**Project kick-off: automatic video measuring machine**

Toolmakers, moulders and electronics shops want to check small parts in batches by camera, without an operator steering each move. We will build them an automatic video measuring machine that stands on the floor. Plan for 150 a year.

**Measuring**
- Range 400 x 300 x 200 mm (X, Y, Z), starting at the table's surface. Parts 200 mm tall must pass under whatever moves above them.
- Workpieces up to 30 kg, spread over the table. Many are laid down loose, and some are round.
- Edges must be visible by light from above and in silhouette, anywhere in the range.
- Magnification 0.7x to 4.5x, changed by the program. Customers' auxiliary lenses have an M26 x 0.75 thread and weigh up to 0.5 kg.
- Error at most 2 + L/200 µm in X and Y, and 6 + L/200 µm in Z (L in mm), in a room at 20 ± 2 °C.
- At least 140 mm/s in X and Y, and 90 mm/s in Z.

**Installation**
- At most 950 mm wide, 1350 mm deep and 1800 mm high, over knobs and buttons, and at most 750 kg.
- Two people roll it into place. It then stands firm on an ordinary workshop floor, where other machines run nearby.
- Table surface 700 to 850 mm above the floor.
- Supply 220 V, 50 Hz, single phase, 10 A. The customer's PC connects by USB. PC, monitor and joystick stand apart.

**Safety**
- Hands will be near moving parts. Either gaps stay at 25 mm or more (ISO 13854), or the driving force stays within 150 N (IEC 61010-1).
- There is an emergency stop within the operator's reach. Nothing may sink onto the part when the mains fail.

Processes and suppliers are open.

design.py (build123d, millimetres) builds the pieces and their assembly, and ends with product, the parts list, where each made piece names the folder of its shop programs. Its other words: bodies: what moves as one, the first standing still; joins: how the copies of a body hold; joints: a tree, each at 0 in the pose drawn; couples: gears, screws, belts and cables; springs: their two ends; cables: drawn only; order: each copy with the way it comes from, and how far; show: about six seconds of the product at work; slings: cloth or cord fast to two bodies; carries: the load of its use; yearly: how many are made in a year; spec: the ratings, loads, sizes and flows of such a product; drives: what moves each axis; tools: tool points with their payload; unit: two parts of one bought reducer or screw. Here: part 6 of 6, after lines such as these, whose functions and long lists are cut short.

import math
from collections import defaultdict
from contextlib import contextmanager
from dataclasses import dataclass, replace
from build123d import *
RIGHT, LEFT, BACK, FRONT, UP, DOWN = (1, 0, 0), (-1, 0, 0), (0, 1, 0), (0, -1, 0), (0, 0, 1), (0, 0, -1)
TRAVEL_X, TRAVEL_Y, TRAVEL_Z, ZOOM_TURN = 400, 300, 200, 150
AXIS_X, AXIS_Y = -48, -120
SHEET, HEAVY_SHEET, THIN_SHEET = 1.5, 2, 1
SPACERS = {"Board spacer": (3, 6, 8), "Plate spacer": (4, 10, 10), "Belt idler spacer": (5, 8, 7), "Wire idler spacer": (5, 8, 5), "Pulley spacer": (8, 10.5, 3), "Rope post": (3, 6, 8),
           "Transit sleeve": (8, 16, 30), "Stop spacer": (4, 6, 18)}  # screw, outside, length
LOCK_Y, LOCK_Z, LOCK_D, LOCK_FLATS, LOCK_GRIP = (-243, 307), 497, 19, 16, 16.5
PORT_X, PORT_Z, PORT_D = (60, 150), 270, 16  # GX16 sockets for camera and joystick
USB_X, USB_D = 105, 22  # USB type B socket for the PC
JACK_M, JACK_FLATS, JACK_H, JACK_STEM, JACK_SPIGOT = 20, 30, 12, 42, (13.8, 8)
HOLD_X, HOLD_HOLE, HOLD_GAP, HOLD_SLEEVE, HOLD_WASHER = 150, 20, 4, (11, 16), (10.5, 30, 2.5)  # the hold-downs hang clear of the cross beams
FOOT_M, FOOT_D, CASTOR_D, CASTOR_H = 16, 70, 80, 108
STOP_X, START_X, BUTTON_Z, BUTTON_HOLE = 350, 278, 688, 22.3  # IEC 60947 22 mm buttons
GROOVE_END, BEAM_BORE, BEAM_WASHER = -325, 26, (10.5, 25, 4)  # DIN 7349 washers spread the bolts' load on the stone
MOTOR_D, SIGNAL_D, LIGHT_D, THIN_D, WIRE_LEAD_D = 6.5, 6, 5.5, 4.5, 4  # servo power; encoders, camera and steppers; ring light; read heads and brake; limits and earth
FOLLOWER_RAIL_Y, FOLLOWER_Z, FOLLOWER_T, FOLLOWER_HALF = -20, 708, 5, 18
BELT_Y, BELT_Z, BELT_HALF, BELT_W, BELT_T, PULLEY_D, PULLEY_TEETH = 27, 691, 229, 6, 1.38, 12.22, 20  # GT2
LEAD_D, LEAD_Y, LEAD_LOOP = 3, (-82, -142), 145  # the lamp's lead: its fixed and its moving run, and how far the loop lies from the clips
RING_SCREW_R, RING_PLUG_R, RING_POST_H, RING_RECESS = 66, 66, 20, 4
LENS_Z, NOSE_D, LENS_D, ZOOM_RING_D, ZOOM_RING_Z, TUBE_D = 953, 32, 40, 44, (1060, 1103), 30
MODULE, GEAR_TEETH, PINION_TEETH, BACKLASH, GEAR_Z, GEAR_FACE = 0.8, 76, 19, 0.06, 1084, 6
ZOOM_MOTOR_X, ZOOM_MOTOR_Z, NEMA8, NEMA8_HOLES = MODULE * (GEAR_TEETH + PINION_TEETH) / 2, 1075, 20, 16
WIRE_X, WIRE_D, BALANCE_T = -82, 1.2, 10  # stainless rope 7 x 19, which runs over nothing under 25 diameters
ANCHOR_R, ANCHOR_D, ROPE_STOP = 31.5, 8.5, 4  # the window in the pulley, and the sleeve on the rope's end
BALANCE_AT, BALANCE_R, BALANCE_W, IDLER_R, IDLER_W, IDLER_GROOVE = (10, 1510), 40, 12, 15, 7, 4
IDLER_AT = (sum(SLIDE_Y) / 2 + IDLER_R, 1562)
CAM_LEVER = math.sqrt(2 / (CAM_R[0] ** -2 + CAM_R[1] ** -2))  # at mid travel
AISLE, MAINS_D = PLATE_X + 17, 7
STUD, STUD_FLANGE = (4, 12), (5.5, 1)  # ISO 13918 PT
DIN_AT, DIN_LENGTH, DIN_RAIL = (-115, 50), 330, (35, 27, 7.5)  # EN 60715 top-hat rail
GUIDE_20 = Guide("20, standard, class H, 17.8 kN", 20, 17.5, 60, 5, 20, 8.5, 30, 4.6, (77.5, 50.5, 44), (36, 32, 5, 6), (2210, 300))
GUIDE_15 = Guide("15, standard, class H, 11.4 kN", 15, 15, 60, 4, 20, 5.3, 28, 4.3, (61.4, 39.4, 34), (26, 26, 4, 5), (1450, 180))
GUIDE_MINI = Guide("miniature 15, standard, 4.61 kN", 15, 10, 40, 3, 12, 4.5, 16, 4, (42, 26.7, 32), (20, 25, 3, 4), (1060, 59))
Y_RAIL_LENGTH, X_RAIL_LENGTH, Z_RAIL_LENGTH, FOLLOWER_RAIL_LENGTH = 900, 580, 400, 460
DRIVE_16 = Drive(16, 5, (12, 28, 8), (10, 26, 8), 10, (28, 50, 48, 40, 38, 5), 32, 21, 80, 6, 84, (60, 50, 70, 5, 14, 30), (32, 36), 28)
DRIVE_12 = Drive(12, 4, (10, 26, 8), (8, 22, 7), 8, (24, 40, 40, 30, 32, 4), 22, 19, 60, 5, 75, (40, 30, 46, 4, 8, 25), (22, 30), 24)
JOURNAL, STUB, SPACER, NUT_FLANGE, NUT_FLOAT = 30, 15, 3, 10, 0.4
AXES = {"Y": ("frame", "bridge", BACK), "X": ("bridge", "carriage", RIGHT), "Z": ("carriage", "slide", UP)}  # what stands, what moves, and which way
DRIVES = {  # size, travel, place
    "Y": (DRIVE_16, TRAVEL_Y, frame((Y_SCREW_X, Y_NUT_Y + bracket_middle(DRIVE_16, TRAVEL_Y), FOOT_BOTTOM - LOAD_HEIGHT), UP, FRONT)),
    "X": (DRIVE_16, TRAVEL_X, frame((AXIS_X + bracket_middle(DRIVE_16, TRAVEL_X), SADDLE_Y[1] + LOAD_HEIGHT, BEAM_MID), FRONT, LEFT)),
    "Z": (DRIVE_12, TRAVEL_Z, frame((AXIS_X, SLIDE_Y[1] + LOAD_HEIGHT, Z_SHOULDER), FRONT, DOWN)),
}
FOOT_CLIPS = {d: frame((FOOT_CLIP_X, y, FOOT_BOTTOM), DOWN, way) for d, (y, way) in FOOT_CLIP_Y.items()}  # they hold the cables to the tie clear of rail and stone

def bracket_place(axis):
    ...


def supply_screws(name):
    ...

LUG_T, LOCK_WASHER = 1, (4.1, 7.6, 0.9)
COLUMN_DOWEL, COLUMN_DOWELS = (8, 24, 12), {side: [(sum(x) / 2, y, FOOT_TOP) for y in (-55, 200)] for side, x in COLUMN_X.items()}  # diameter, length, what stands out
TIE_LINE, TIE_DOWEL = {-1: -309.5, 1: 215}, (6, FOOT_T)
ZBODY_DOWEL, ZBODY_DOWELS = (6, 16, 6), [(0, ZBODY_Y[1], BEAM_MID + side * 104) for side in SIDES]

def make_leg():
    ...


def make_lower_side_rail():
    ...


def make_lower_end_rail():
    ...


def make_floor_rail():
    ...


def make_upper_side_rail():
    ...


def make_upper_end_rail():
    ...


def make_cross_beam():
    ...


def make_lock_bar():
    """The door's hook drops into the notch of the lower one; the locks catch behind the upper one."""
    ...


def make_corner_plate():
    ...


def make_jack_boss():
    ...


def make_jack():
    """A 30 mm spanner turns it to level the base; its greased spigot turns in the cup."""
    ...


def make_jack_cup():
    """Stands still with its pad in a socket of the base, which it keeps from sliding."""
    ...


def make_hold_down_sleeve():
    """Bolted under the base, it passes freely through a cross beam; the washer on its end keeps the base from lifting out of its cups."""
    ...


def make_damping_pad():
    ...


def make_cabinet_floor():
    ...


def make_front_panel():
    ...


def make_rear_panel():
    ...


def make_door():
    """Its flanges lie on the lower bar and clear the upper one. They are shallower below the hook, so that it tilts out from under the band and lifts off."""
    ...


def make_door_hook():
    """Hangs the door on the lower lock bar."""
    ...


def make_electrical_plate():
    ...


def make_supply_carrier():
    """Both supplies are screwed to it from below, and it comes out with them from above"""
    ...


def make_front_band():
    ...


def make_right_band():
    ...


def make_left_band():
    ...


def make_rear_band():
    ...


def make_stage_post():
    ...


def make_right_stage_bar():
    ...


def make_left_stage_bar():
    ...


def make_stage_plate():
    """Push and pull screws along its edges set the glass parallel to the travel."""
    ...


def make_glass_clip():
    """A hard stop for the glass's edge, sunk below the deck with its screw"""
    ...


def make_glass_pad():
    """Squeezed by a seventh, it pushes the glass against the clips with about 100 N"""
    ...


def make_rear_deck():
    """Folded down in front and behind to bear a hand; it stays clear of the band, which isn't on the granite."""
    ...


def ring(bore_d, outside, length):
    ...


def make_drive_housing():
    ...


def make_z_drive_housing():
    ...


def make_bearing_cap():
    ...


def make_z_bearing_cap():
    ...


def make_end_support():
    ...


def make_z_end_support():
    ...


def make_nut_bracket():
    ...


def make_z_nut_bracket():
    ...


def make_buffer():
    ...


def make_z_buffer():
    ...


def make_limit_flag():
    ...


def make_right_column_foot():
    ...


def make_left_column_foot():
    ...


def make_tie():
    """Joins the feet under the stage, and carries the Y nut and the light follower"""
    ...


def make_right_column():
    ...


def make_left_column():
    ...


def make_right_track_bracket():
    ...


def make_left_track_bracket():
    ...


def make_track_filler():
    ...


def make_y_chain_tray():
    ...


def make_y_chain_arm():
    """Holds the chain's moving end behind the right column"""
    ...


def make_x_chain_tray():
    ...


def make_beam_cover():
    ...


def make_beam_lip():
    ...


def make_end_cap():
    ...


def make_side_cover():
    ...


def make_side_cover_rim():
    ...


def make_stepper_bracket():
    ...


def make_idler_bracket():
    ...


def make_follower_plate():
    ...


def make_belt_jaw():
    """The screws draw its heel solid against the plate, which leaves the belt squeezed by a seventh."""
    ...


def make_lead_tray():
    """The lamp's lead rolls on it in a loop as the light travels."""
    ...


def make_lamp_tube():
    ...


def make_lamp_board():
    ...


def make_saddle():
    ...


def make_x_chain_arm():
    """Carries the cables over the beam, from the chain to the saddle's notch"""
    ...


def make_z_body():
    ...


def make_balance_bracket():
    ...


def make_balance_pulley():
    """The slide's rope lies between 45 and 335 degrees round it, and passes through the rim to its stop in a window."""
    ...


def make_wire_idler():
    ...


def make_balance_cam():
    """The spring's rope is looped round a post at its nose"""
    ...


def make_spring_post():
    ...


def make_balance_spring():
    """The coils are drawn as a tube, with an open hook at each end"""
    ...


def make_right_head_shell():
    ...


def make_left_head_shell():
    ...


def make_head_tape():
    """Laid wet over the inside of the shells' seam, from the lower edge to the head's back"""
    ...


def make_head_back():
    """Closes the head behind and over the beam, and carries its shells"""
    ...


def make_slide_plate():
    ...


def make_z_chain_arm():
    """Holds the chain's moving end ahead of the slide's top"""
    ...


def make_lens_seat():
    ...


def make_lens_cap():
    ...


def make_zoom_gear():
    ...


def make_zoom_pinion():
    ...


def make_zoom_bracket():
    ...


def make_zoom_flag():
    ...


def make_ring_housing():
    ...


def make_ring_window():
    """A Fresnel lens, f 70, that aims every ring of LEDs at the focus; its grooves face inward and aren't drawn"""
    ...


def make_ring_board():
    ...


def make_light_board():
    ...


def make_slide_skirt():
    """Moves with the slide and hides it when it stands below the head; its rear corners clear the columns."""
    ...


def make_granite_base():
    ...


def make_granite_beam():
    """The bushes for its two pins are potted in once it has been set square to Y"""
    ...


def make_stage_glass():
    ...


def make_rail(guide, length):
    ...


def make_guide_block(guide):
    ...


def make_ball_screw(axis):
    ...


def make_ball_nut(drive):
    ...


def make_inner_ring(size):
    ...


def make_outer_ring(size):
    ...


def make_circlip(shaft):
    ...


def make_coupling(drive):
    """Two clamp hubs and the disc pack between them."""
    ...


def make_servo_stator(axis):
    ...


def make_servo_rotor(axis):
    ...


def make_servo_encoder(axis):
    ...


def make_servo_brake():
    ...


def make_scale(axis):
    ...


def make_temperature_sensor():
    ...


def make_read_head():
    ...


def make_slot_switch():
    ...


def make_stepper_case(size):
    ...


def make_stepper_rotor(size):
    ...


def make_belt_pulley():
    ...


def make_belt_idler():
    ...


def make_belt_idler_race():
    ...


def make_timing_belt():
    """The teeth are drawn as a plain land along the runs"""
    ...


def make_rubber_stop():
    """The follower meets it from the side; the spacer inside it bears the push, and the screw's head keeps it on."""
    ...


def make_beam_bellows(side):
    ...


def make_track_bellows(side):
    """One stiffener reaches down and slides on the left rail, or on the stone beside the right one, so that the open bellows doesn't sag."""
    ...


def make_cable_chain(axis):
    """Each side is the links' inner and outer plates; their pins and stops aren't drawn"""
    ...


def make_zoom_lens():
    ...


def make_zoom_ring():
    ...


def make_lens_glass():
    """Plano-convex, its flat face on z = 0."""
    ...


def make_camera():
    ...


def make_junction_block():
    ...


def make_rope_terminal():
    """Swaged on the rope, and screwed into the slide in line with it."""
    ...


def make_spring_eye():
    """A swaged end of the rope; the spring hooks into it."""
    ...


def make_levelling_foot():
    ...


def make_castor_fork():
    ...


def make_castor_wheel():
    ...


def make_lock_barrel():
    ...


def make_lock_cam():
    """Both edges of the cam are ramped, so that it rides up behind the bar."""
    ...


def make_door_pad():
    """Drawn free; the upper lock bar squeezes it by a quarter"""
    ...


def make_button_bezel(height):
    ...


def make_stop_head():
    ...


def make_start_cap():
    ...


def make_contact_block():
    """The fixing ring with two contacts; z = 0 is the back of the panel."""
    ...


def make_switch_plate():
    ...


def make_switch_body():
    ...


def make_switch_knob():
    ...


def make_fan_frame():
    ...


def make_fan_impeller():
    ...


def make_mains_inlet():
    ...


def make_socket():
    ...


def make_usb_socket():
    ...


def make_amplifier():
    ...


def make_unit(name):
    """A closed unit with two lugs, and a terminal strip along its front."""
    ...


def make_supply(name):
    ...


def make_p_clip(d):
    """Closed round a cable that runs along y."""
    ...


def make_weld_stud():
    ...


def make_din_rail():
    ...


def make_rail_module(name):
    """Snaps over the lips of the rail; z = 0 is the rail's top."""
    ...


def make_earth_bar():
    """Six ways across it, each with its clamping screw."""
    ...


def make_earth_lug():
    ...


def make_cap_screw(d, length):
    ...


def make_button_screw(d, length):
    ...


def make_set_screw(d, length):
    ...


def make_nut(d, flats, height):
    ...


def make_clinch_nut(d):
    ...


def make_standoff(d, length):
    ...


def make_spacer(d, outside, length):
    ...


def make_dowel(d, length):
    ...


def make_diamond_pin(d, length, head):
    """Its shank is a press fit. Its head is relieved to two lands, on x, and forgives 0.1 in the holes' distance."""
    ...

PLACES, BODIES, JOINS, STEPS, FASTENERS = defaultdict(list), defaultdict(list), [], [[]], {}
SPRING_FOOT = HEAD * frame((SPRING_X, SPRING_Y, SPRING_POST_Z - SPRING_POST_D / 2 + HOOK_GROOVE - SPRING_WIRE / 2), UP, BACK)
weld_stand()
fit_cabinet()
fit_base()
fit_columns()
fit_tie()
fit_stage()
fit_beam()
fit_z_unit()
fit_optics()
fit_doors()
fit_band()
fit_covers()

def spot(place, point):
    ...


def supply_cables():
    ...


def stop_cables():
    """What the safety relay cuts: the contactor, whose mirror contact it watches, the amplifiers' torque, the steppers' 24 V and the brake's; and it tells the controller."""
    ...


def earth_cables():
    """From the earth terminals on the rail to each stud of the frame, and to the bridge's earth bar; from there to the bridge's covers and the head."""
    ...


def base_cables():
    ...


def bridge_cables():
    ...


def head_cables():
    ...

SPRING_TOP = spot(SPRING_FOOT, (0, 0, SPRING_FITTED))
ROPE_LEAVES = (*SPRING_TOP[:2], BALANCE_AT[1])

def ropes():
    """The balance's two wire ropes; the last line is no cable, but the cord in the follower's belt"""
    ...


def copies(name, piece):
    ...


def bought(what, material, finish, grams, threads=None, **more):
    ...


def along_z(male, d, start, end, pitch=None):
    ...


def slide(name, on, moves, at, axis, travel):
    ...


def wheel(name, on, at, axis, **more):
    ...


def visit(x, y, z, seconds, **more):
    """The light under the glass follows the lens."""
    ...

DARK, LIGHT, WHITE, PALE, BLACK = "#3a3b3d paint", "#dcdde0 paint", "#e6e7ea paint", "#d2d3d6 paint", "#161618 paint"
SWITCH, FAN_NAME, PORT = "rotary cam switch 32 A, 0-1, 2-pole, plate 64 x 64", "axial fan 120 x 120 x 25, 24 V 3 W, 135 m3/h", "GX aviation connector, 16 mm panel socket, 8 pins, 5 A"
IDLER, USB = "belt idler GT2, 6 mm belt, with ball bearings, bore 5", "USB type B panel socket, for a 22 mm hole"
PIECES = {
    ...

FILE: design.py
    "USB socket": bought(USB, "zinc", "nickel", 22, along_z(True, USB_D, 0, -24, 1)), "USB socket nut": bought(USB, "brass", "nickel", 5, along_z(False, USB_D, 0, 3, 1)),
    "Socket": bought(PORT, "zinc", "nickel", 14, along_z(True, PORT_D, 0, -10, 1)), "Socket nut": bought(PORT, "brass", "nickel", 3, along_z(False, PORT_D, 0, 3, 1)),
    "24 V supply": bought("enclosed power supply 24 V 150 W, 6.5 A, 159 x 97 x 30", "aluminium", "aluminium", 480, supply_screws("24 V supply").threads(3)),
    "12 V supply": bought("enclosed power supply 12 V 50 W, 4.2 A, 99 x 82 x 30, output trimmed up 3%", "aluminium", "aluminium", 230, supply_screws("12 V supply").threads(3)),
    "Mains filter": bought("mains filter 250 V 10 A", "steel", "zinc steel", 300),
    "Motion controller": bought("motion controller, five axes, three scale counters, three inputs for digital temperature sensors, USB and RS-485, 24 V 15 W", "steel", BLACK, 700),
    "Stepper driver": bought("two-channel stepper driver 24 V 2 A, with encoder input", "aluminium", BLACK, 260),
    "DIN rail": bought(f"top-hat rail 35 x 7.5, {DIN_LENGTH} long", "steel", "zinc steel", 115),
    "Circuit breaker": bought("circuit breaker, 2-pole, C10", "PA6", "white plastic", 220), "Contactor": bought("contactor 12 A with mirror contact, coil 24 V with diode", "PA6", "grey plastic", 350),
    "Safety relay": bought("safety relay, two channels, 24 V, with reset and feedback, 4 NO 6 A and 1 NC", "PA6", "yellow plastic", 190),
    "Brake relay": bought("rail relay, coil 24 V with diode, 1 NO 6 A with varistor", "PA6", "grey plastic", 60),
    "Terminal row": bought("row of rail terminals, 5.2 wide: 12 on two levels and 8 for earth", "PA6", "grey plastic", 230),
    "Earth lug": bought("earth lug M4, crimped", "copper", "tin", 2),
    "Weld stud": bought("weld stud M4 x 12, ISO 13918 PT, steel 4.8, copper plated", "mild steel S235", "copper plated steel", 1, along_z(True, STUD[0], 2, STUD[1])),
    **{f"P-clip {d}": bought(f"nylon P-clip {d} mm, 10 wide, M4, black", "PA6", "black plastic", 0.6) for d in (*FOOT_CLIPS, MAINS_D)},
    "Lock washer": bought("spring lock washer M4, DIN 127 B, 4.1 x 7.6 x 0.9", "spring steel", "zinc steel", 0.2),
    **{f"Standoff M{d}x{length}": bought(f"male-female hexagon standoff M{d} x {length} + {2 * d}, steel", "steel", "zinc steel", round(length * d / 13), along_z(True, d, 0, -2 * d) + along_z(False, d, length, length - 9))
       for d, length in ((3, RING_POST_H), (4, 15), (4, 35), (4, 60))},
    **{name: bought(f"round spacer M{d} x {length}, outside {outside}", "aluminium", "aluminium", round(length * (outside ** 2 - d ** 2) / 480, 1)) for name, (d, outside, length) in SPACERS.items()},
    "Column dowel": {"bought": "ISO2338 8x24"}, "Saddle dowel": {"bought": "ISO2338 6x16"}, "Tie dowel": {"bought": "ISO2338 6x24"},
    "Column diamond pin": bought("diamond locating pin 8 x 24, hardened, shank p6, head 7.95", "steel", "ground steel", 8),
    "Saddle diamond pin": bought("diamond locating pin 6 x 16, hardened, shank p6, head 5.95", "steel", "ground steel", 3),
    **{name: {"bought": what} for name, what in FASTENERS.items()},
}

if __name__ == "__main__":
    assembly = Compound(children=[
        *copies("Pleated bellows, left track", make_track_bellows(-1)),  # Pleated bellows, left track
        *copies("Pleated bellows, right track", make_track_bellows(1)),  # Pleated bellows, right track
        *copies("Pleated bellows, beam left", make_beam_bellows(-1)),  # Pleated bellows, beam left
        *copies("Pleated bellows, beam right", make_beam_bellows(1)),  # Pleated bellows, beam right
        *copies("Corner plate", make_corner_plate()),  # Corner plate
        *copies("Leg", make_leg()),  # Leg
        *copies("Lower side rail", make_lower_side_rail()),  # Lower side rail
        *copies("Lower end rail", make_lower_end_rail()),  # Lower end rail
        *copies("Floor rail", make_floor_rail()),  # Floor rail
        *copies("Cabinet floor", make_cabinet_floor()),  # Cabinet floor
        *copies("Clinch nut M4", make_clinch_nut(4)),  # Clinch nut M4
        *copies("Upper side rail", make_upper_side_rail()),  # Upper side rail
        *copies("Upper end rail", make_upper_end_rail()),  # Upper end rail
        *copies("Cross beam", make_cross_beam()),  # Cross beam
        *copies("Jack boss", make_jack_boss()),  # Jack boss
        *copies("Lock bar", make_lock_bar()),  # Lock bar
        *copies("Front panel", make_front_panel()),  # Front panel
        *copies("Rear panel", make_rear_panel()),  # Rear panel
        *copies("Weld stud", make_weld_stud()),  # Weld stud
        *copies("Castor fork", make_castor_fork()),  # Castor fork
        *copies("Castor wheel", make_castor_wheel()),  # Castor wheel
        *copies("Levelling foot", make_levelling_foot()),  # Levelling foot
        *copies("Foot lock nut", make_nut(FOOT_M, 24, 14.8)),  # Foot lock nut
        *copies("Electrical plate", make_electrical_plate()),  # Electrical plate
        *copies("Clinch nut M3", make_clinch_nut(3)),  # Clinch nut M3
        *copies("Supply carrier", make_supply_carrier()),  # Supply carrier
        *copies("24 V supply", make_supply("24 V supply")),  # 24 V supply
        *copies("12 V supply", make_supply("12 V supply")),  # 12 V supply
        *copies("Z servo amplifier", make_amplifier()),  # Z servo amplifier
        *copies("X servo amplifier", make_amplifier()),  # X servo amplifier
        *copies("Y servo amplifier", make_amplifier()),  # Y servo amplifier
        *copies("Mains filter", make_unit("Mains filter")),  # Mains filter
        *copies("Motion controller", make_unit("Motion controller")),  # Motion controller
        *copies("Stepper driver", make_unit("Stepper driver")),  # Stepper driver
        *copies("DIN rail", make_din_rail()),  # DIN rail
        *copies("Earth lug", make_earth_lug()),  # Earth lug
        *copies("Lock washer", ring(*LOCK_WASHER)),  # Lock washer
        *copies("Circuit breaker", make_rail_module("Circuit breaker")),  # Circuit breaker
        *copies("Contactor", make_rail_module("Contactor")),  # Contactor
        *copies("Safety relay", make_rail_module("Safety relay")),  # Safety relay
        *copies("Brake relay", make_rail_module("Brake relay")),  # Brake relay
        *copies("Terminal row", make_rail_module("Terminal row")),  # Terminal row
        *copies("Board spacer", make_spacer(*SPACERS["Board spacer"])),  # Board spacer
        *copies("Light board", make_light_board()),  # Light board
        *copies("Plate spacer", make_spacer(*SPACERS["Plate spacer"])),  # Plate spacer
        *copies("P-clip 7", make_p_clip(MAINS_D)),  # P-clip 7
        *copies("Nut M4", make_nut(4, 7, 3.2)),  # Nut M4
        *copies("Fan frame", make_fan_frame()),  # Fan frame
        *copies("Fan impeller", make_fan_impeller()),  # Fan impeller
        *copies("Mains inlet", make_mains_inlet()),  # Mains inlet
        *copies("Socket", make_socket()),  # Socket
        *copies("Socket nut", make_nut(PORT_D, 19, 3)),  # Socket nut
        *copies("USB socket", make_usb_socket()),  # USB socket
        *copies("USB socket nut", make_nut(USB_D, 26, 3)),  # USB socket nut
        *copies("Main switch body", make_switch_body()),  # Main switch body
        *copies("Main switch plate", make_switch_plate()),  # Main switch plate
        *copies("Main switch knob", make_switch_knob()),  # Main switch knob
        *copies("Door", make_door()),  # Door
        *copies("Door hook", make_door_hook()),  # Door hook
        *copies("Cam lock barrel", make_lock_barrel()),  # Cam lock barrel
        *copies("Cam lock nut", make_nut(LOCK_D, 22, 3)),  # Cam lock nut
        *copies("Cam lock cam", make_lock_cam()),  # Cam lock cam
        *copies("Door pad", make_door_pad()),  # Door pad
        *copies("Jack", make_jack()),  # Jack
        *copies("Jack lock nut", make_nut(JACK_M, 30, 10)),  # Jack lock nut
        *copies("Jack cup", make_jack_cup()),  # Jack cup
        *copies("Damping pad", make_damping_pad()),  # Damping pad
        *copies("Granite base", make_granite_base()),  # Granite base
        *copies("Hold-down sleeve", make_hold_down_sleeve()),  # Hold-down sleeve
        *copies("Hold-down washer", ring(*HOLD_WASHER)),  # Hold-down washer
        *copies("Y rail", make_rail(GUIDE_20, Y_RAIL_LENGTH)),  # Y rail
        *copies("Y guide block", make_guide_block(GUIDE_20)),  # Y guide block
        *copies("Y ball screw", make_ball_screw("Y")),  # Y ball screw
        *copies("Y ball nut", make_ball_nut(DRIVE_16)),  # Y ball nut
        *copies("Nut bracket", make_nut_bracket()),  # Nut bracket
        *copies("Buffer", make_buffer()),  # Buffer
        *copies("Bearing cap", make_bearing_cap()),  # Bearing cap
        *copies("Fixed bearing inner ring", make_inner_ring(DRIVE_16.fixed)),  # Fixed bearing inner ring
        *copies("Fixed bearing outer ring", make_outer_ring(DRIVE_16.fixed)),  # Fixed bearing outer ring
        *copies("Bearing spacer", make_spacer(12, 17, SPACER)),  # Bearing spacer
        *copies("Bearing nut, thread lock", make_nut(12, 18, 6)),  # Bearing nut, thread lock
        *copies("Drive housing", make_drive_housing()),  # Drive housing
        *copies("End support", make_end_support()),  # End support
        *copies("End bearing inner ring", make_inner_ring(DRIVE_16.floating)),  # End bearing inner ring
        *copies("End bearing outer ring", make_outer_ring(DRIVE_16.floating)),  # End bearing outer ring
        *copies("Circlip", make_circlip(10)),  # Circlip
        *copies("Coupling", make_coupling(DRIVE_16)),  # Coupling
        *copies("Y servo rotor", make_servo_rotor("Y")),  # Y servo rotor
        *copies("Y servo stator", make_servo_stator("Y")),  # Y servo stator
        *copies("Y servo encoder", make_servo_encoder("Y")),  # Y servo encoder
        *copies("Slot switch", make_slot_switch()),  # Slot switch
        *copies("Y scale", make_scale("Y")),  # Y scale
        *copies("Temperature sensor", make_temperature_sensor()),  # Temperature sensor
        *copies("Y chain tray", make_y_chain_tray()),  # Y chain tray
        *copies("Cable chain", make_cable_chain("Y")),  # Cable chain
        *copies("Left column foot", make_left_column_foot()),  # Left column foot
        *copies("Column dowel", make_dowel(*COLUMN_DOWEL[:2])),  # Column dowel
        *copies("Column diamond pin", make_diamond_pin(*COLUMN_DOWEL)),  # Column diamond pin
        *copies("Left column", make_left_column()),  # Left column
        *copies("Left track bracket", make_left_track_bracket()),  # Left track bracket
        *copies("Right column foot", make_right_column_foot()),  # Right column foot
        *copies("Right column", make_right_column()),  # Right column
        *copies("P-clip 4.5", make_p_clip(THIN_D)),  # P-clip 4.5
        *copies("P-clip 6", make_p_clip(SIGNAL_D)),  # P-clip 6
        *copies("Right track bracket", make_right_track_bracket()),  # Right track bracket
        *copies("Y chain arm", make_y_chain_arm()),  # Y chain arm
        *copies("Track filler", make_track_filler()),  # Track filler
        *copies("Earth bar", make_earth_bar()),  # Earth bar
        *copies("Transit sleeve", make_spacer(*SPACERS["Transit sleeve"])),  # Transit sleeve
        *copies("Tie", make_tie()),  # Tie
        *copies("Tie dowel", make_dowel(*TIE_DOWEL)),  # Tie dowel
        *copies("Read head", make_read_head()),  # Read head
        *copies("Limit flag", make_limit_flag()),  # Limit flag
        *copies("Lead tray", make_lead_tray()),  # Lead tray
        *copies("P-clip 3", make_p_clip(LEAD_D)),  # P-clip 3
        *copies("Stepper bracket", make_stepper_bracket()),  # Stepper bracket
        *copies("Follower stepper case", make_stepper_case(17)),  # Follower stepper case
        *copies("Follower stepper rotor", make_stepper_rotor(17)),  # Follower stepper rotor
        *copies("Belt pulley", make_belt_pulley()),  # Belt pulley
        *copies("Idler bracket", make_idler_bracket()),  # Idler bracket
        *copies("Belt idler spacer", make_spacer(*SPACERS["Belt idler spacer"])),  # Belt idler spacer
        *copies("Belt idler race", make_belt_idler_race()),  # Belt idler race
        *copies("Belt idler", make_belt_idler()),  # Belt idler
        *copies("Nut M5", make_nut(5, 8, 4.7)),  # Nut M5
        *copies("Timing belt", make_timing_belt()),  # Timing belt
        *copies("Follower rail", make_rail(GUIDE_MINI, FOLLOWER_RAIL_LENGTH)),  # Follower rail
        *copies("Follower guide block", make_guide_block(GUIDE_MINI)),  # Follower guide block
        *copies("Stop spacer", make_spacer(*SPACERS["Stop spacer"])),  # Stop spacer
        *copies("Rubber stop", make_rubber_stop()),  # Rubber stop
        *copies("Belt jaw", make_belt_jaw()),  # Belt jaw
        *copies("Follower plate", make_follower_plate()),  # Follower plate
        *copies("Lamp board", make_lamp_board()),  # Lamp board
        *copies("Lamp tube", make_lamp_tube()),  # Lamp tube
        *copies("Collimator lens", make_lens_glass()),  # Collimator lens
        *copies("Stage post", make_stage_post()),  # Stage post
        *copies("Left stage bar", make_left_stage_bar()),  # Left stage bar
        *copies("Right stage bar", make_right_stage_bar()),  # Right stage bar
        *copies("Stage plate", make_stage_plate()),  # Stage plate
        *copies("Stage glass", make_stage_glass()),  # Stage glass
        *copies("Glass clip", make_glass_clip()),  # Glass clip
        *copies("Glass pad", make_glass_pad()),  # Glass pad
        *copies("Granite beam", make_granite_beam()),  # Granite beam
        *copies("Beam washer", ring(*BEAM_WASHER)),  # Beam washer
        *copies("X rail", make_rail(GUIDE_15, X_RAIL_LENGTH)),  # X rail
        *copies("X guide block", make_guide_block(GUIDE_15)),  # X guide block
        *copies("X ball screw", make_ball_screw("X")),  # X ball screw
        *copies("X ball nut", make_ball_nut(DRIVE_16)),  # X ball nut
        *copies("X servo rotor", make_servo_rotor("X")),  # X servo rotor
        *copies("X servo stator", make_servo_stator("X")),  # X servo stator
        *copies("X servo encoder", make_servo_encoder("X")),  # X servo encoder
        *copies("X scale", make_scale("X")),  # X scale
        *copies("Saddle", make_saddle()),  # Saddle
        *copies("Saddle dowel", make_dowel(*ZBODY_DOWEL[:2])),  # Saddle dowel
        *copies("Saddle diamond pin", make_diamond_pin(*ZBODY_DOWEL)),  # Saddle diamond pin
        *copies("X chain arm", make_x_chain_arm()),  # X chain arm
        *copies("X chain tray", make_x_chain_tray()),  # X chain tray
        *copies("Beam lip", make_beam_lip()),  # Beam lip
        *copies("X cable chain", make_cable_chain("X")),  # X cable chain
        *copies("Z body", make_z_body()),  # Z body
        *copies("Z scale", make_scale("Z")),  # Z scale
        *copies("Z rail", make_rail(GUIDE_15, Z_RAIL_LENGTH)),  # Z rail
        *copies("Z guide block", make_guide_block(GUIDE_15)),  # Z guide block
        *copies("Z ball screw", make_ball_screw("Z")),  # Z ball screw
        *copies("Z ball nut", make_ball_nut(DRIVE_12)),  # Z ball nut
        *copies("Z nut bracket", make_z_nut_bracket()),  # Z nut bracket
        *copies("Z buffer", make_z_buffer()),  # Z buffer
        *copies("Z bearing cap", make_z_bearing_cap()),  # Z bearing cap
        *copies("Z fixed bearing inner ring", make_inner_ring(DRIVE_12.fixed)),  # Z fixed bearing inner ring
        *copies("Z fixed bearing outer ring", make_outer_ring(DRIVE_12.fixed)),  # Z fixed bearing outer ring
        *copies("Z bearing spacer", make_spacer(10, 15, SPACER)),  # Z bearing spacer
        *copies("Z bearing nut, thread lock", make_nut(10, 16, 5)),  # Z bearing nut, thread lock

        *copies("Z drive housing", make_z_drive_housing()),  # Z drive housing
        *copies("Z end support", make_z_end_support()),  # Z end support
        *copies("Z end bearing inner ring", make_inner_ring(DRIVE_12.floating)),  # Z end bearing inner ring
        *copies("Z end bearing outer ring", make_outer_ring(DRIVE_12.floating)),  # Z end bearing outer ring
        *copies("Z circlip", make_circlip(8)),  # Z circlip
        *copies("Z coupling", make_coupling(DRIVE_12)),  # Z coupling
        *copies("Z servo rotor", make_servo_rotor("Z")),  # Z servo rotor
        *copies("Z servo stator", make_servo_stator("Z")),  # Z servo stator
        *copies("Z servo encoder", make_servo_encoder("Z")),  # Z servo encoder
        *copies("Z servo brake", make_servo_brake()),  # Z servo brake
        *copies("Balance bracket", make_balance_bracket()),  # Balance bracket
        *copies("Pulley spacer", make_spacer(*SPACERS["Pulley spacer"])),  # Pulley spacer
        *copies("Balance pulley", make_balance_pulley()),  # Balance pulley
        *copies("Pulley bearing inner ring", make_inner_ring((8, 16, 5))),  # Pulley bearing inner ring
        *copies("Pulley bearing outer ring", make_outer_ring((8, 16, 5))),  # Pulley bearing outer ring
        *copies("Rope stop", ring(WIRE_D, ROPE_STOP, ROPE_STOP)),  # Rope stop
        *copies("Rope post", make_spacer(*SPACERS["Rope post"])),  # Rope post
        *copies("Balance cam", make_balance_cam()),  # Balance cam
        *copies("Wire idler spacer", make_spacer(*SPACERS["Wire idler spacer"])),  # Wire idler spacer
        *copies("Wire idler", make_wire_idler()),  # Wire idler
        *copies("Idler bearing inner ring", make_inner_ring((5, 16, 5))),  # Idler bearing inner ring
        *copies("Idler bearing outer ring", make_outer_ring((5, 16, 5))),  # Idler bearing outer ring
        *copies("Spring post", make_spring_post()),  # Spring post
        *copies("Balance spring", make_balance_spring()),  # Balance spring
        *copies("Spring eye", make_spring_eye()),  # Spring eye
        *copies("Slide plate", make_slide_plate()),  # Slide plate
        *copies("Lens seat", make_lens_seat()),  # Lens seat
        *copies("Junction block", make_junction_block()),  # Junction block
        *copies("Rope terminal", make_rope_terminal()),  # Rope terminal
        *copies("Z chain arm", make_z_chain_arm()),  # Z chain arm
        *copies("Z cable chain", make_cable_chain("Z")),  # Z cable chain
        *copies("Zoom lens barrel", make_zoom_lens()),  # Zoom lens barrel
        *copies("Zoom ring", make_zoom_ring()),  # Zoom ring
        *copies("Front lens", make_lens_glass()),  # Front lens
        *copies("Zoom gear", make_zoom_gear()),  # Zoom gear
        *copies("Zoom flag", make_zoom_flag()),  # Zoom flag
        *copies("Camera", make_camera()),  # Camera
        *copies("Lens cap", make_lens_cap()),  # Lens cap
        *copies("Zoom bracket", make_zoom_bracket()),  # Zoom bracket
        *copies("Zoom stepper case", make_stepper_case(8)),  # Zoom stepper case
        *copies("Zoom stepper rotor", make_stepper_rotor(8)),  # Zoom stepper rotor
        *copies("Zoom pinion", make_zoom_pinion()),  # Zoom pinion
        *copies("Ring housing", make_ring_housing()),  # Ring housing
        *copies("Ring board", make_ring_board()),  # Ring board
        *copies("Standoff M3x20", make_standoff(3, 20)),  # Standoff M3x20
        *copies("Ring window", make_ring_window()),  # Ring window
        *copies("Slide skirt", make_slide_skirt()),  # Slide skirt
        *copies("Front band", make_front_band()),  # Front band
        *copies("Left band", make_left_band()),  # Left band
        *copies("Right band", make_right_band()),  # Right band
        *copies("Stop legend", ring(BUTTON_HOLE, 60, THIN_SHEET)),  # Stop legend
        *copies("Stop button collar", make_button_bezel(10)),  # Stop button collar
        *copies("Stop button head", make_stop_head()),  # Stop button head
        *copies("Start button bezel", make_button_bezel(9)),  # Start button bezel
        *copies("Start button cap", make_start_cap()),  # Start button cap
        *copies("Stop button contacts", make_contact_block()),  # Stop button contacts
        *copies("Start button contacts", make_contact_block()),  # Start button contacts
        *copies("Rear band", make_rear_band()),  # Rear band
        *copies("Rear deck", make_rear_deck()),  # Rear deck
        *copies("Standoff M4x60", make_standoff(4, 60)),  # Standoff M4x60
        *copies("Standoff M4x35", make_standoff(4, 35)),  # Standoff M4x35
        *copies("Beam cover", make_beam_cover()),  # Beam cover
        *copies("End cap", make_end_cap()),  # End cap
        *copies("Side cover", make_side_cover()),  # Side cover
        *copies("Side cover rim", make_side_cover_rim()),  # Side cover rim
        *copies("Head back", make_head_back()),  # Head back
        *copies("Standoff M4x15", make_standoff(4, 15)),  # Standoff M4x15
        *copies("Left head shell", make_left_head_shell()),  # Left head shell
        *copies("Right head shell", make_right_head_shell()),  # Right head shell
        *copies("Head tape", make_head_tape()),  # Head tape
        *copies("Button screw M3x4", make_button_screw(3, 4)),  # Button screw M3x4
        *copies("Button screw M3x8", make_button_screw(3, 8)),  # Button screw M3x8
        *copies("Button screw M4x8", make_button_screw(4, 8)),  # Button screw M4x8
        *copies("Button screw M4x12", make_button_screw(4, 12)),  # Button screw M4x12
        *copies("Button screw M4x25", make_button_screw(4, 25)),  # Button screw M4x25
        *copies("Button screw M4x35", make_button_screw(4, 35)),  # Button screw M4x35
        *copies("Cap screw M2x4", make_cap_screw(2, 4)),  # Cap screw M2x4
        *copies("Cap screw M2x5, thread lock", make_cap_screw(2, 5)),  # Cap screw M2x5, thread lock
        *copies("Cap screw M2x8, thread lock", make_cap_screw(2, 8)),  # Cap screw M2x8, thread lock
        *copies("Cap screw M2x12", make_cap_screw(2, 12)),  # Cap screw M2x12
        *copies("Cap screw M3x6", make_cap_screw(3, 6)),  # Cap screw M3x6
        *copies("Cap screw M3x8", make_cap_screw(3, 8)),  # Cap screw M3x8
        *copies("Cap screw M3x10", make_cap_screw(3, 10)),  # Cap screw M3x10
        *copies("Cap screw M3x12", make_cap_screw(3, 12)),  # Cap screw M3x12
        *copies("Cap screw M3x12, thread lock", make_cap_screw(3, 12)),  # Cap screw M3x12, thread lock
        *copies("Cap screw M3x16", make_cap_screw(3, 16)),  # Cap screw M3x16
        *copies("Cap screw M3x16, thread lock", make_cap_screw(3, 16)),  # Cap screw M3x16, thread lock
        *copies("Cap screw M3x20", make_cap_screw(3, 20)),  # Cap screw M3x20
        *copies("Cap screw M4x8", make_cap_screw(4, 8)),  # Cap screw M4x8
        *copies("Cap screw M4x10", make_cap_screw(4, 10)),  # Cap screw M4x10
        *copies("Cap screw M4x12", make_cap_screw(4, 12)),  # Cap screw M4x12
        *copies("Cap screw M4x16", make_cap_screw(4, 16)),  # Cap screw M4x16
        *copies("Cap screw M4x20", make_cap_screw(4, 20)),  # Cap screw M4x20
        *copies("Cap screw M5x16", make_cap_screw(5, 16)),  # Cap screw M5x16
        *copies("Cap screw M5x20", make_cap_screw(5, 20)),  # Cap screw M5x20
        *copies("Cap screw M5x20, thread lock", make_cap_screw(5, 20)),  # Cap screw M5x20, thread lock
        *copies("Cap screw M5x22", make_cap_screw(5, 22)),  # Cap screw M5x22
        *copies("Cap screw M5x25, thread lock", make_cap_screw(5, 25)),  # Cap screw M5x25, thread lock
        *copies("Cap screw M6x16", make_cap_screw(6, 16)),  # Cap screw M6x16
        *copies("Cap screw M6x25", make_cap_screw(6, 25)),  # Cap screw M6x25
        *copies("Cap screw M8x16", make_cap_screw(8, 16)),  # Cap screw M8x16
        *copies("Cap screw M8x25, thread lock", make_cap_screw(8, 25)),  # Cap screw M8x25, thread lock
        *copies("Cap screw M8x45", make_cap_screw(8, 45)),  # Cap screw M8x45
        *copies("Cap screw M8x70", make_cap_screw(8, 70)),  # Cap screw M8x70
        *copies("Cap screw M8x100", make_cap_screw(8, 100)),  # Cap screw M8x100
        *copies("Cap screw M10x30", make_cap_screw(10, 30)),  # Cap screw M10x30
        *copies("Cap screw M10x80", make_cap_screw(10, 80)),  # Cap screw M10x80
        *copies("Cap screw M10x140", make_cap_screw(10, 140)),  # Cap screw M10x140
        *copies("Set screw M2x4, thread lock", make_set_screw(2, 4)),  # Set screw M2x4, thread lock
        *copies("Set screw M3x5, thread lock", make_set_screw(3, 5)),  # Set screw M3x5, thread lock
        *copies("Set screw M4x6", make_set_screw(4, 6)),  # Set screw M4x6
        *copies("Set screw M6x12", make_set_screw(6, 12)),  # Set screw M6x12
    ])

product = {
    "name": "Moving-bridge CNC video measuring machine",
    "yearly": 150,
    "pieces": PIECES,
    "bodies": dict(BODIES),
    "joins": JOINS,
    "joints": [
        *[slide(axis, on, moves, spot(bracket_place(axis), (0, 0, 0)), way, DRIVES[axis][1]) for axis, (on, moves, way) in AXES.items()],
        *[wheel(f"{axis} screw", on, spot(DRIVES[axis][2], (0, 0, 0)), way) for axis, (on, _, way) in AXES.items()],
        wheel("zoom", "slide", (AXIS_X, AXIS_Y, GEAR_Z), UP, range=[-ZOOM_TURN / 2, ZOOM_TURN / 2]),
        wheel("zoom pinion", "slide", (AXIS_X + ZOOM_MOTOR_X, AXIS_Y, GEAR_Z), UP),
        slide("light follower", "bridge", "follower", (AXIS_X, FOLLOWER_RAIL_Y, FOLLOWER_Z), RIGHT, TRAVEL_X),
        wheel("belt pulley", "bridge", (AXIS_X + BELT_HALF, BELT_Y, BELT_Z), BACK),
        wheel("belt idler", "bridge", (AXIS_X - BELT_HALF, BELT_Y, BELT_Z), BACK),
        wheel("balance pulley", "carriage", (AXIS_X + WIRE_X, *BALANCE_AT), RIGHT),
        wheel("wire idler", "carriage", (AXIS_X + WIRE_X, *IDLER_AT), RIGHT),
        {"name": "spring eye", "type": "cord", "on": "carriage", "moves": "spring eye", "at": list(ROPE_LEAVES), "axis": list(DOWN), "range": [-50, 50]},
    ],
    "couples": [
        *[{"follows": f"{axis} screw", "drive": axis, "ratio": -360 / DRIVES[axis][0].lead, "between": [f"{axis} ball screw-1", f"{axis} ball nut-1"], "unit": True} for axis in AXES],
        {"follows": "zoom pinion", "drive": "zoom", "ratio": -GEAR_TEETH / PINION_TEETH, "between": ["Zoom pinion-1", "Zoom gear-1"]},
        {"follows": "belt pulley", "drive": "light follower", "ratio": 360 / (2 * PULLEY_TEETH), "cable": True},  # the pulley drives, through the toothed belt in the jaw
        {"follows": "belt idler", "drive": "belt pulley", "between": ["Belt idler-1", "Belt pulley-1"], "belt": "Timing belt-1"},
        {"follows": "balance pulley", "drive": "Z", "ratio": math.degrees(1 / BALANCE_R), "cable": True},
        {"follows": "wire idler", "drive": "Z", "ratio": -math.degrees(1 / IDLER_R), "cable": True},
        {"follows": "spring eye", "drive": "balance pulley", "ratio": math.radians(CAM_LEVER), "drum": "Balance cam-1"},  # the cam's lever at mid travel; the eye really goes 59 down and 42 up
    ],
    "springs": [{"copy": "Balance spring-1", "from": ["carriage", list(spot(SPRING_FOOT, (0, 0, 0)))], "to": ["spring eye", list(SPRING_TOP)]}],
    "slings": [  # the bellows fold and the chains roll; neither comes taut within the travel
        *[[f"Pleated bellows, {hand} track-{k}", "frame", "bridge"] for hand in ("left", "right") for k in (1, 2)],
        *[[f"Pleated bellows, beam {hand}-1", "bridge", "carriage"] for hand in ("left", "right")],
        ["Cable chain-1", "frame", "bridge"], ["X cable chain-1", "bridge", "carriage"], ["Z cable chain-1", "carriage", "slide"],
    ],
    "drives": [  # thrust: 0.9 x 2 pi x torque / lead; the steppers are rated at half their holding torque
        {"joint": "Y", "by": ["Y servo stator-1", "Y servo rotor-1"], "rated": 1430, "peak": 4200, "speed": 160},
        {"joint": "X", "by": ["X servo stator-1", "X servo rotor-1"], "rated": 720, "peak": 2100, "speed": 160},
        {"joint": "Z", "by": ["Z servo stator-1", "Z servo rotor-1"], "rated": 450, "peak": 1300, "speed": 100, "brake": True},
        {"joint": "zoom", "by": ["Zoom stepper case-1", "Zoom stepper rotor-1"], "rated": 0.055, "peak": 0.11, "speed": 60},
        {"joint": "light follower", "by": ["Follower stepper case-1", "Follower stepper rotor-1"], "rated": 30, "peak": 60, "speed": 160},
    ],
    "tools": [{"on": "Zoom lens barrel-1", "at": [AXIS_X, AXIS_Y, LENS_Z], "payload_kg": 0.5}],  # an auxiliary lens, screwed into the nose
    "carries": [{"on": ["Stage glass-1"], "newtons": 300}],
    # 220 V 10 A: fused inlet, main switch, breaker, filter; then the two supplies, and through the contactor the three servo amplifiers.
    #   Each amplifier reaches its motor by an orange power cable (Y 2.8 A, X 1.6 A, Z 1 A) and a green encoder cable.
    #   In work the amplifiers hold each axis to 150 N of thrust (IEC 61010-1); a limit switch stops it with full torque, within 3 mm.
    # 24 V 6.5 A: motion controller 0.6 A, safety relay and contactor 0.3 A, fan 0.13 A; through the safety relay, stepper driver 2.3 A (follower 1.7, zoom 0.6) and Z brake 0.3 A.
    # 12 V 4.2 A: light board 0.7 A (ring light and bottom light), camera 0.25 A by its socket in the rear panel.
    # The PC sends its programs to the motion controller by USB; the controller sets the light board over RS-485, and that sets the ring board's drivers over a buffered I2C line.
    # 5 V and 24 V from the motion controller: three read heads, three temperature sensors, six limit switches and the zoom's home switch, each on an input of its own.
    #   The temperature sensors of X and Z have their cores in the limit switches' cables.
    # The stop button's two NC contacts open the safety relay, and the green button resets it if the contactor's mirror contact has closed.
    #   Two of its contacts open the safe torque off of all three amplifiers, one drops the contactor, one cuts the 24 V of stepper driver and brake relay, and its NC contact tells the controller.
    #   The Z amplifier's brake output works the brake relay, which feeds the brake by a cable of its own; so the brake falls in at a stop, a fault or loss of mains.
    # The zoom's cable carries its motor and home switch from the terminal row to the slide's junction block; the ring light's four cores go there from the light board.
    # The follower finds its zero against a rubber stop, by its motor's encoder; its driver gives only the current that the load asks, so that it stays cool.
    # Earth goes from the inlet to a lug on the electrical plate, and from the rail's earth terminals to a stud on the stand, each door, the band, the rear deck and the Y chain's tray.
    #   It goes through the Y chain to a bar on the right column, from there to the bridge's covers and tray and through the X chain to the head; and in its cable to each servo motor.
    # A sheathed cable with all its cores is one line here; the ties of the cabinet's looms and of the chains' end combs are left out
    "cables": [*supply_cables(), *stop_cables(), *earth_cables(), *base_cables(), *bridge_cables(), *head_cables(), *ropes()],
    "order": STEPS[0],
    "show": [
        visit(-160, -110, -60, 1.5), {"light": True, "seconds": 0.2}, visit(-160, -110, -95, 0.9, zoom=55), visit(160, 110, -60, 2.2, zoom=-55), visit(0, 0, 60, 1.4, zoom=0),
    ],
    "spec": {"size": [824, 1160, 1602], "grams": 650000, "volts": 220, "watts": 1000},  # the size is without switch and buttons; the watts are the sum of the loads
}
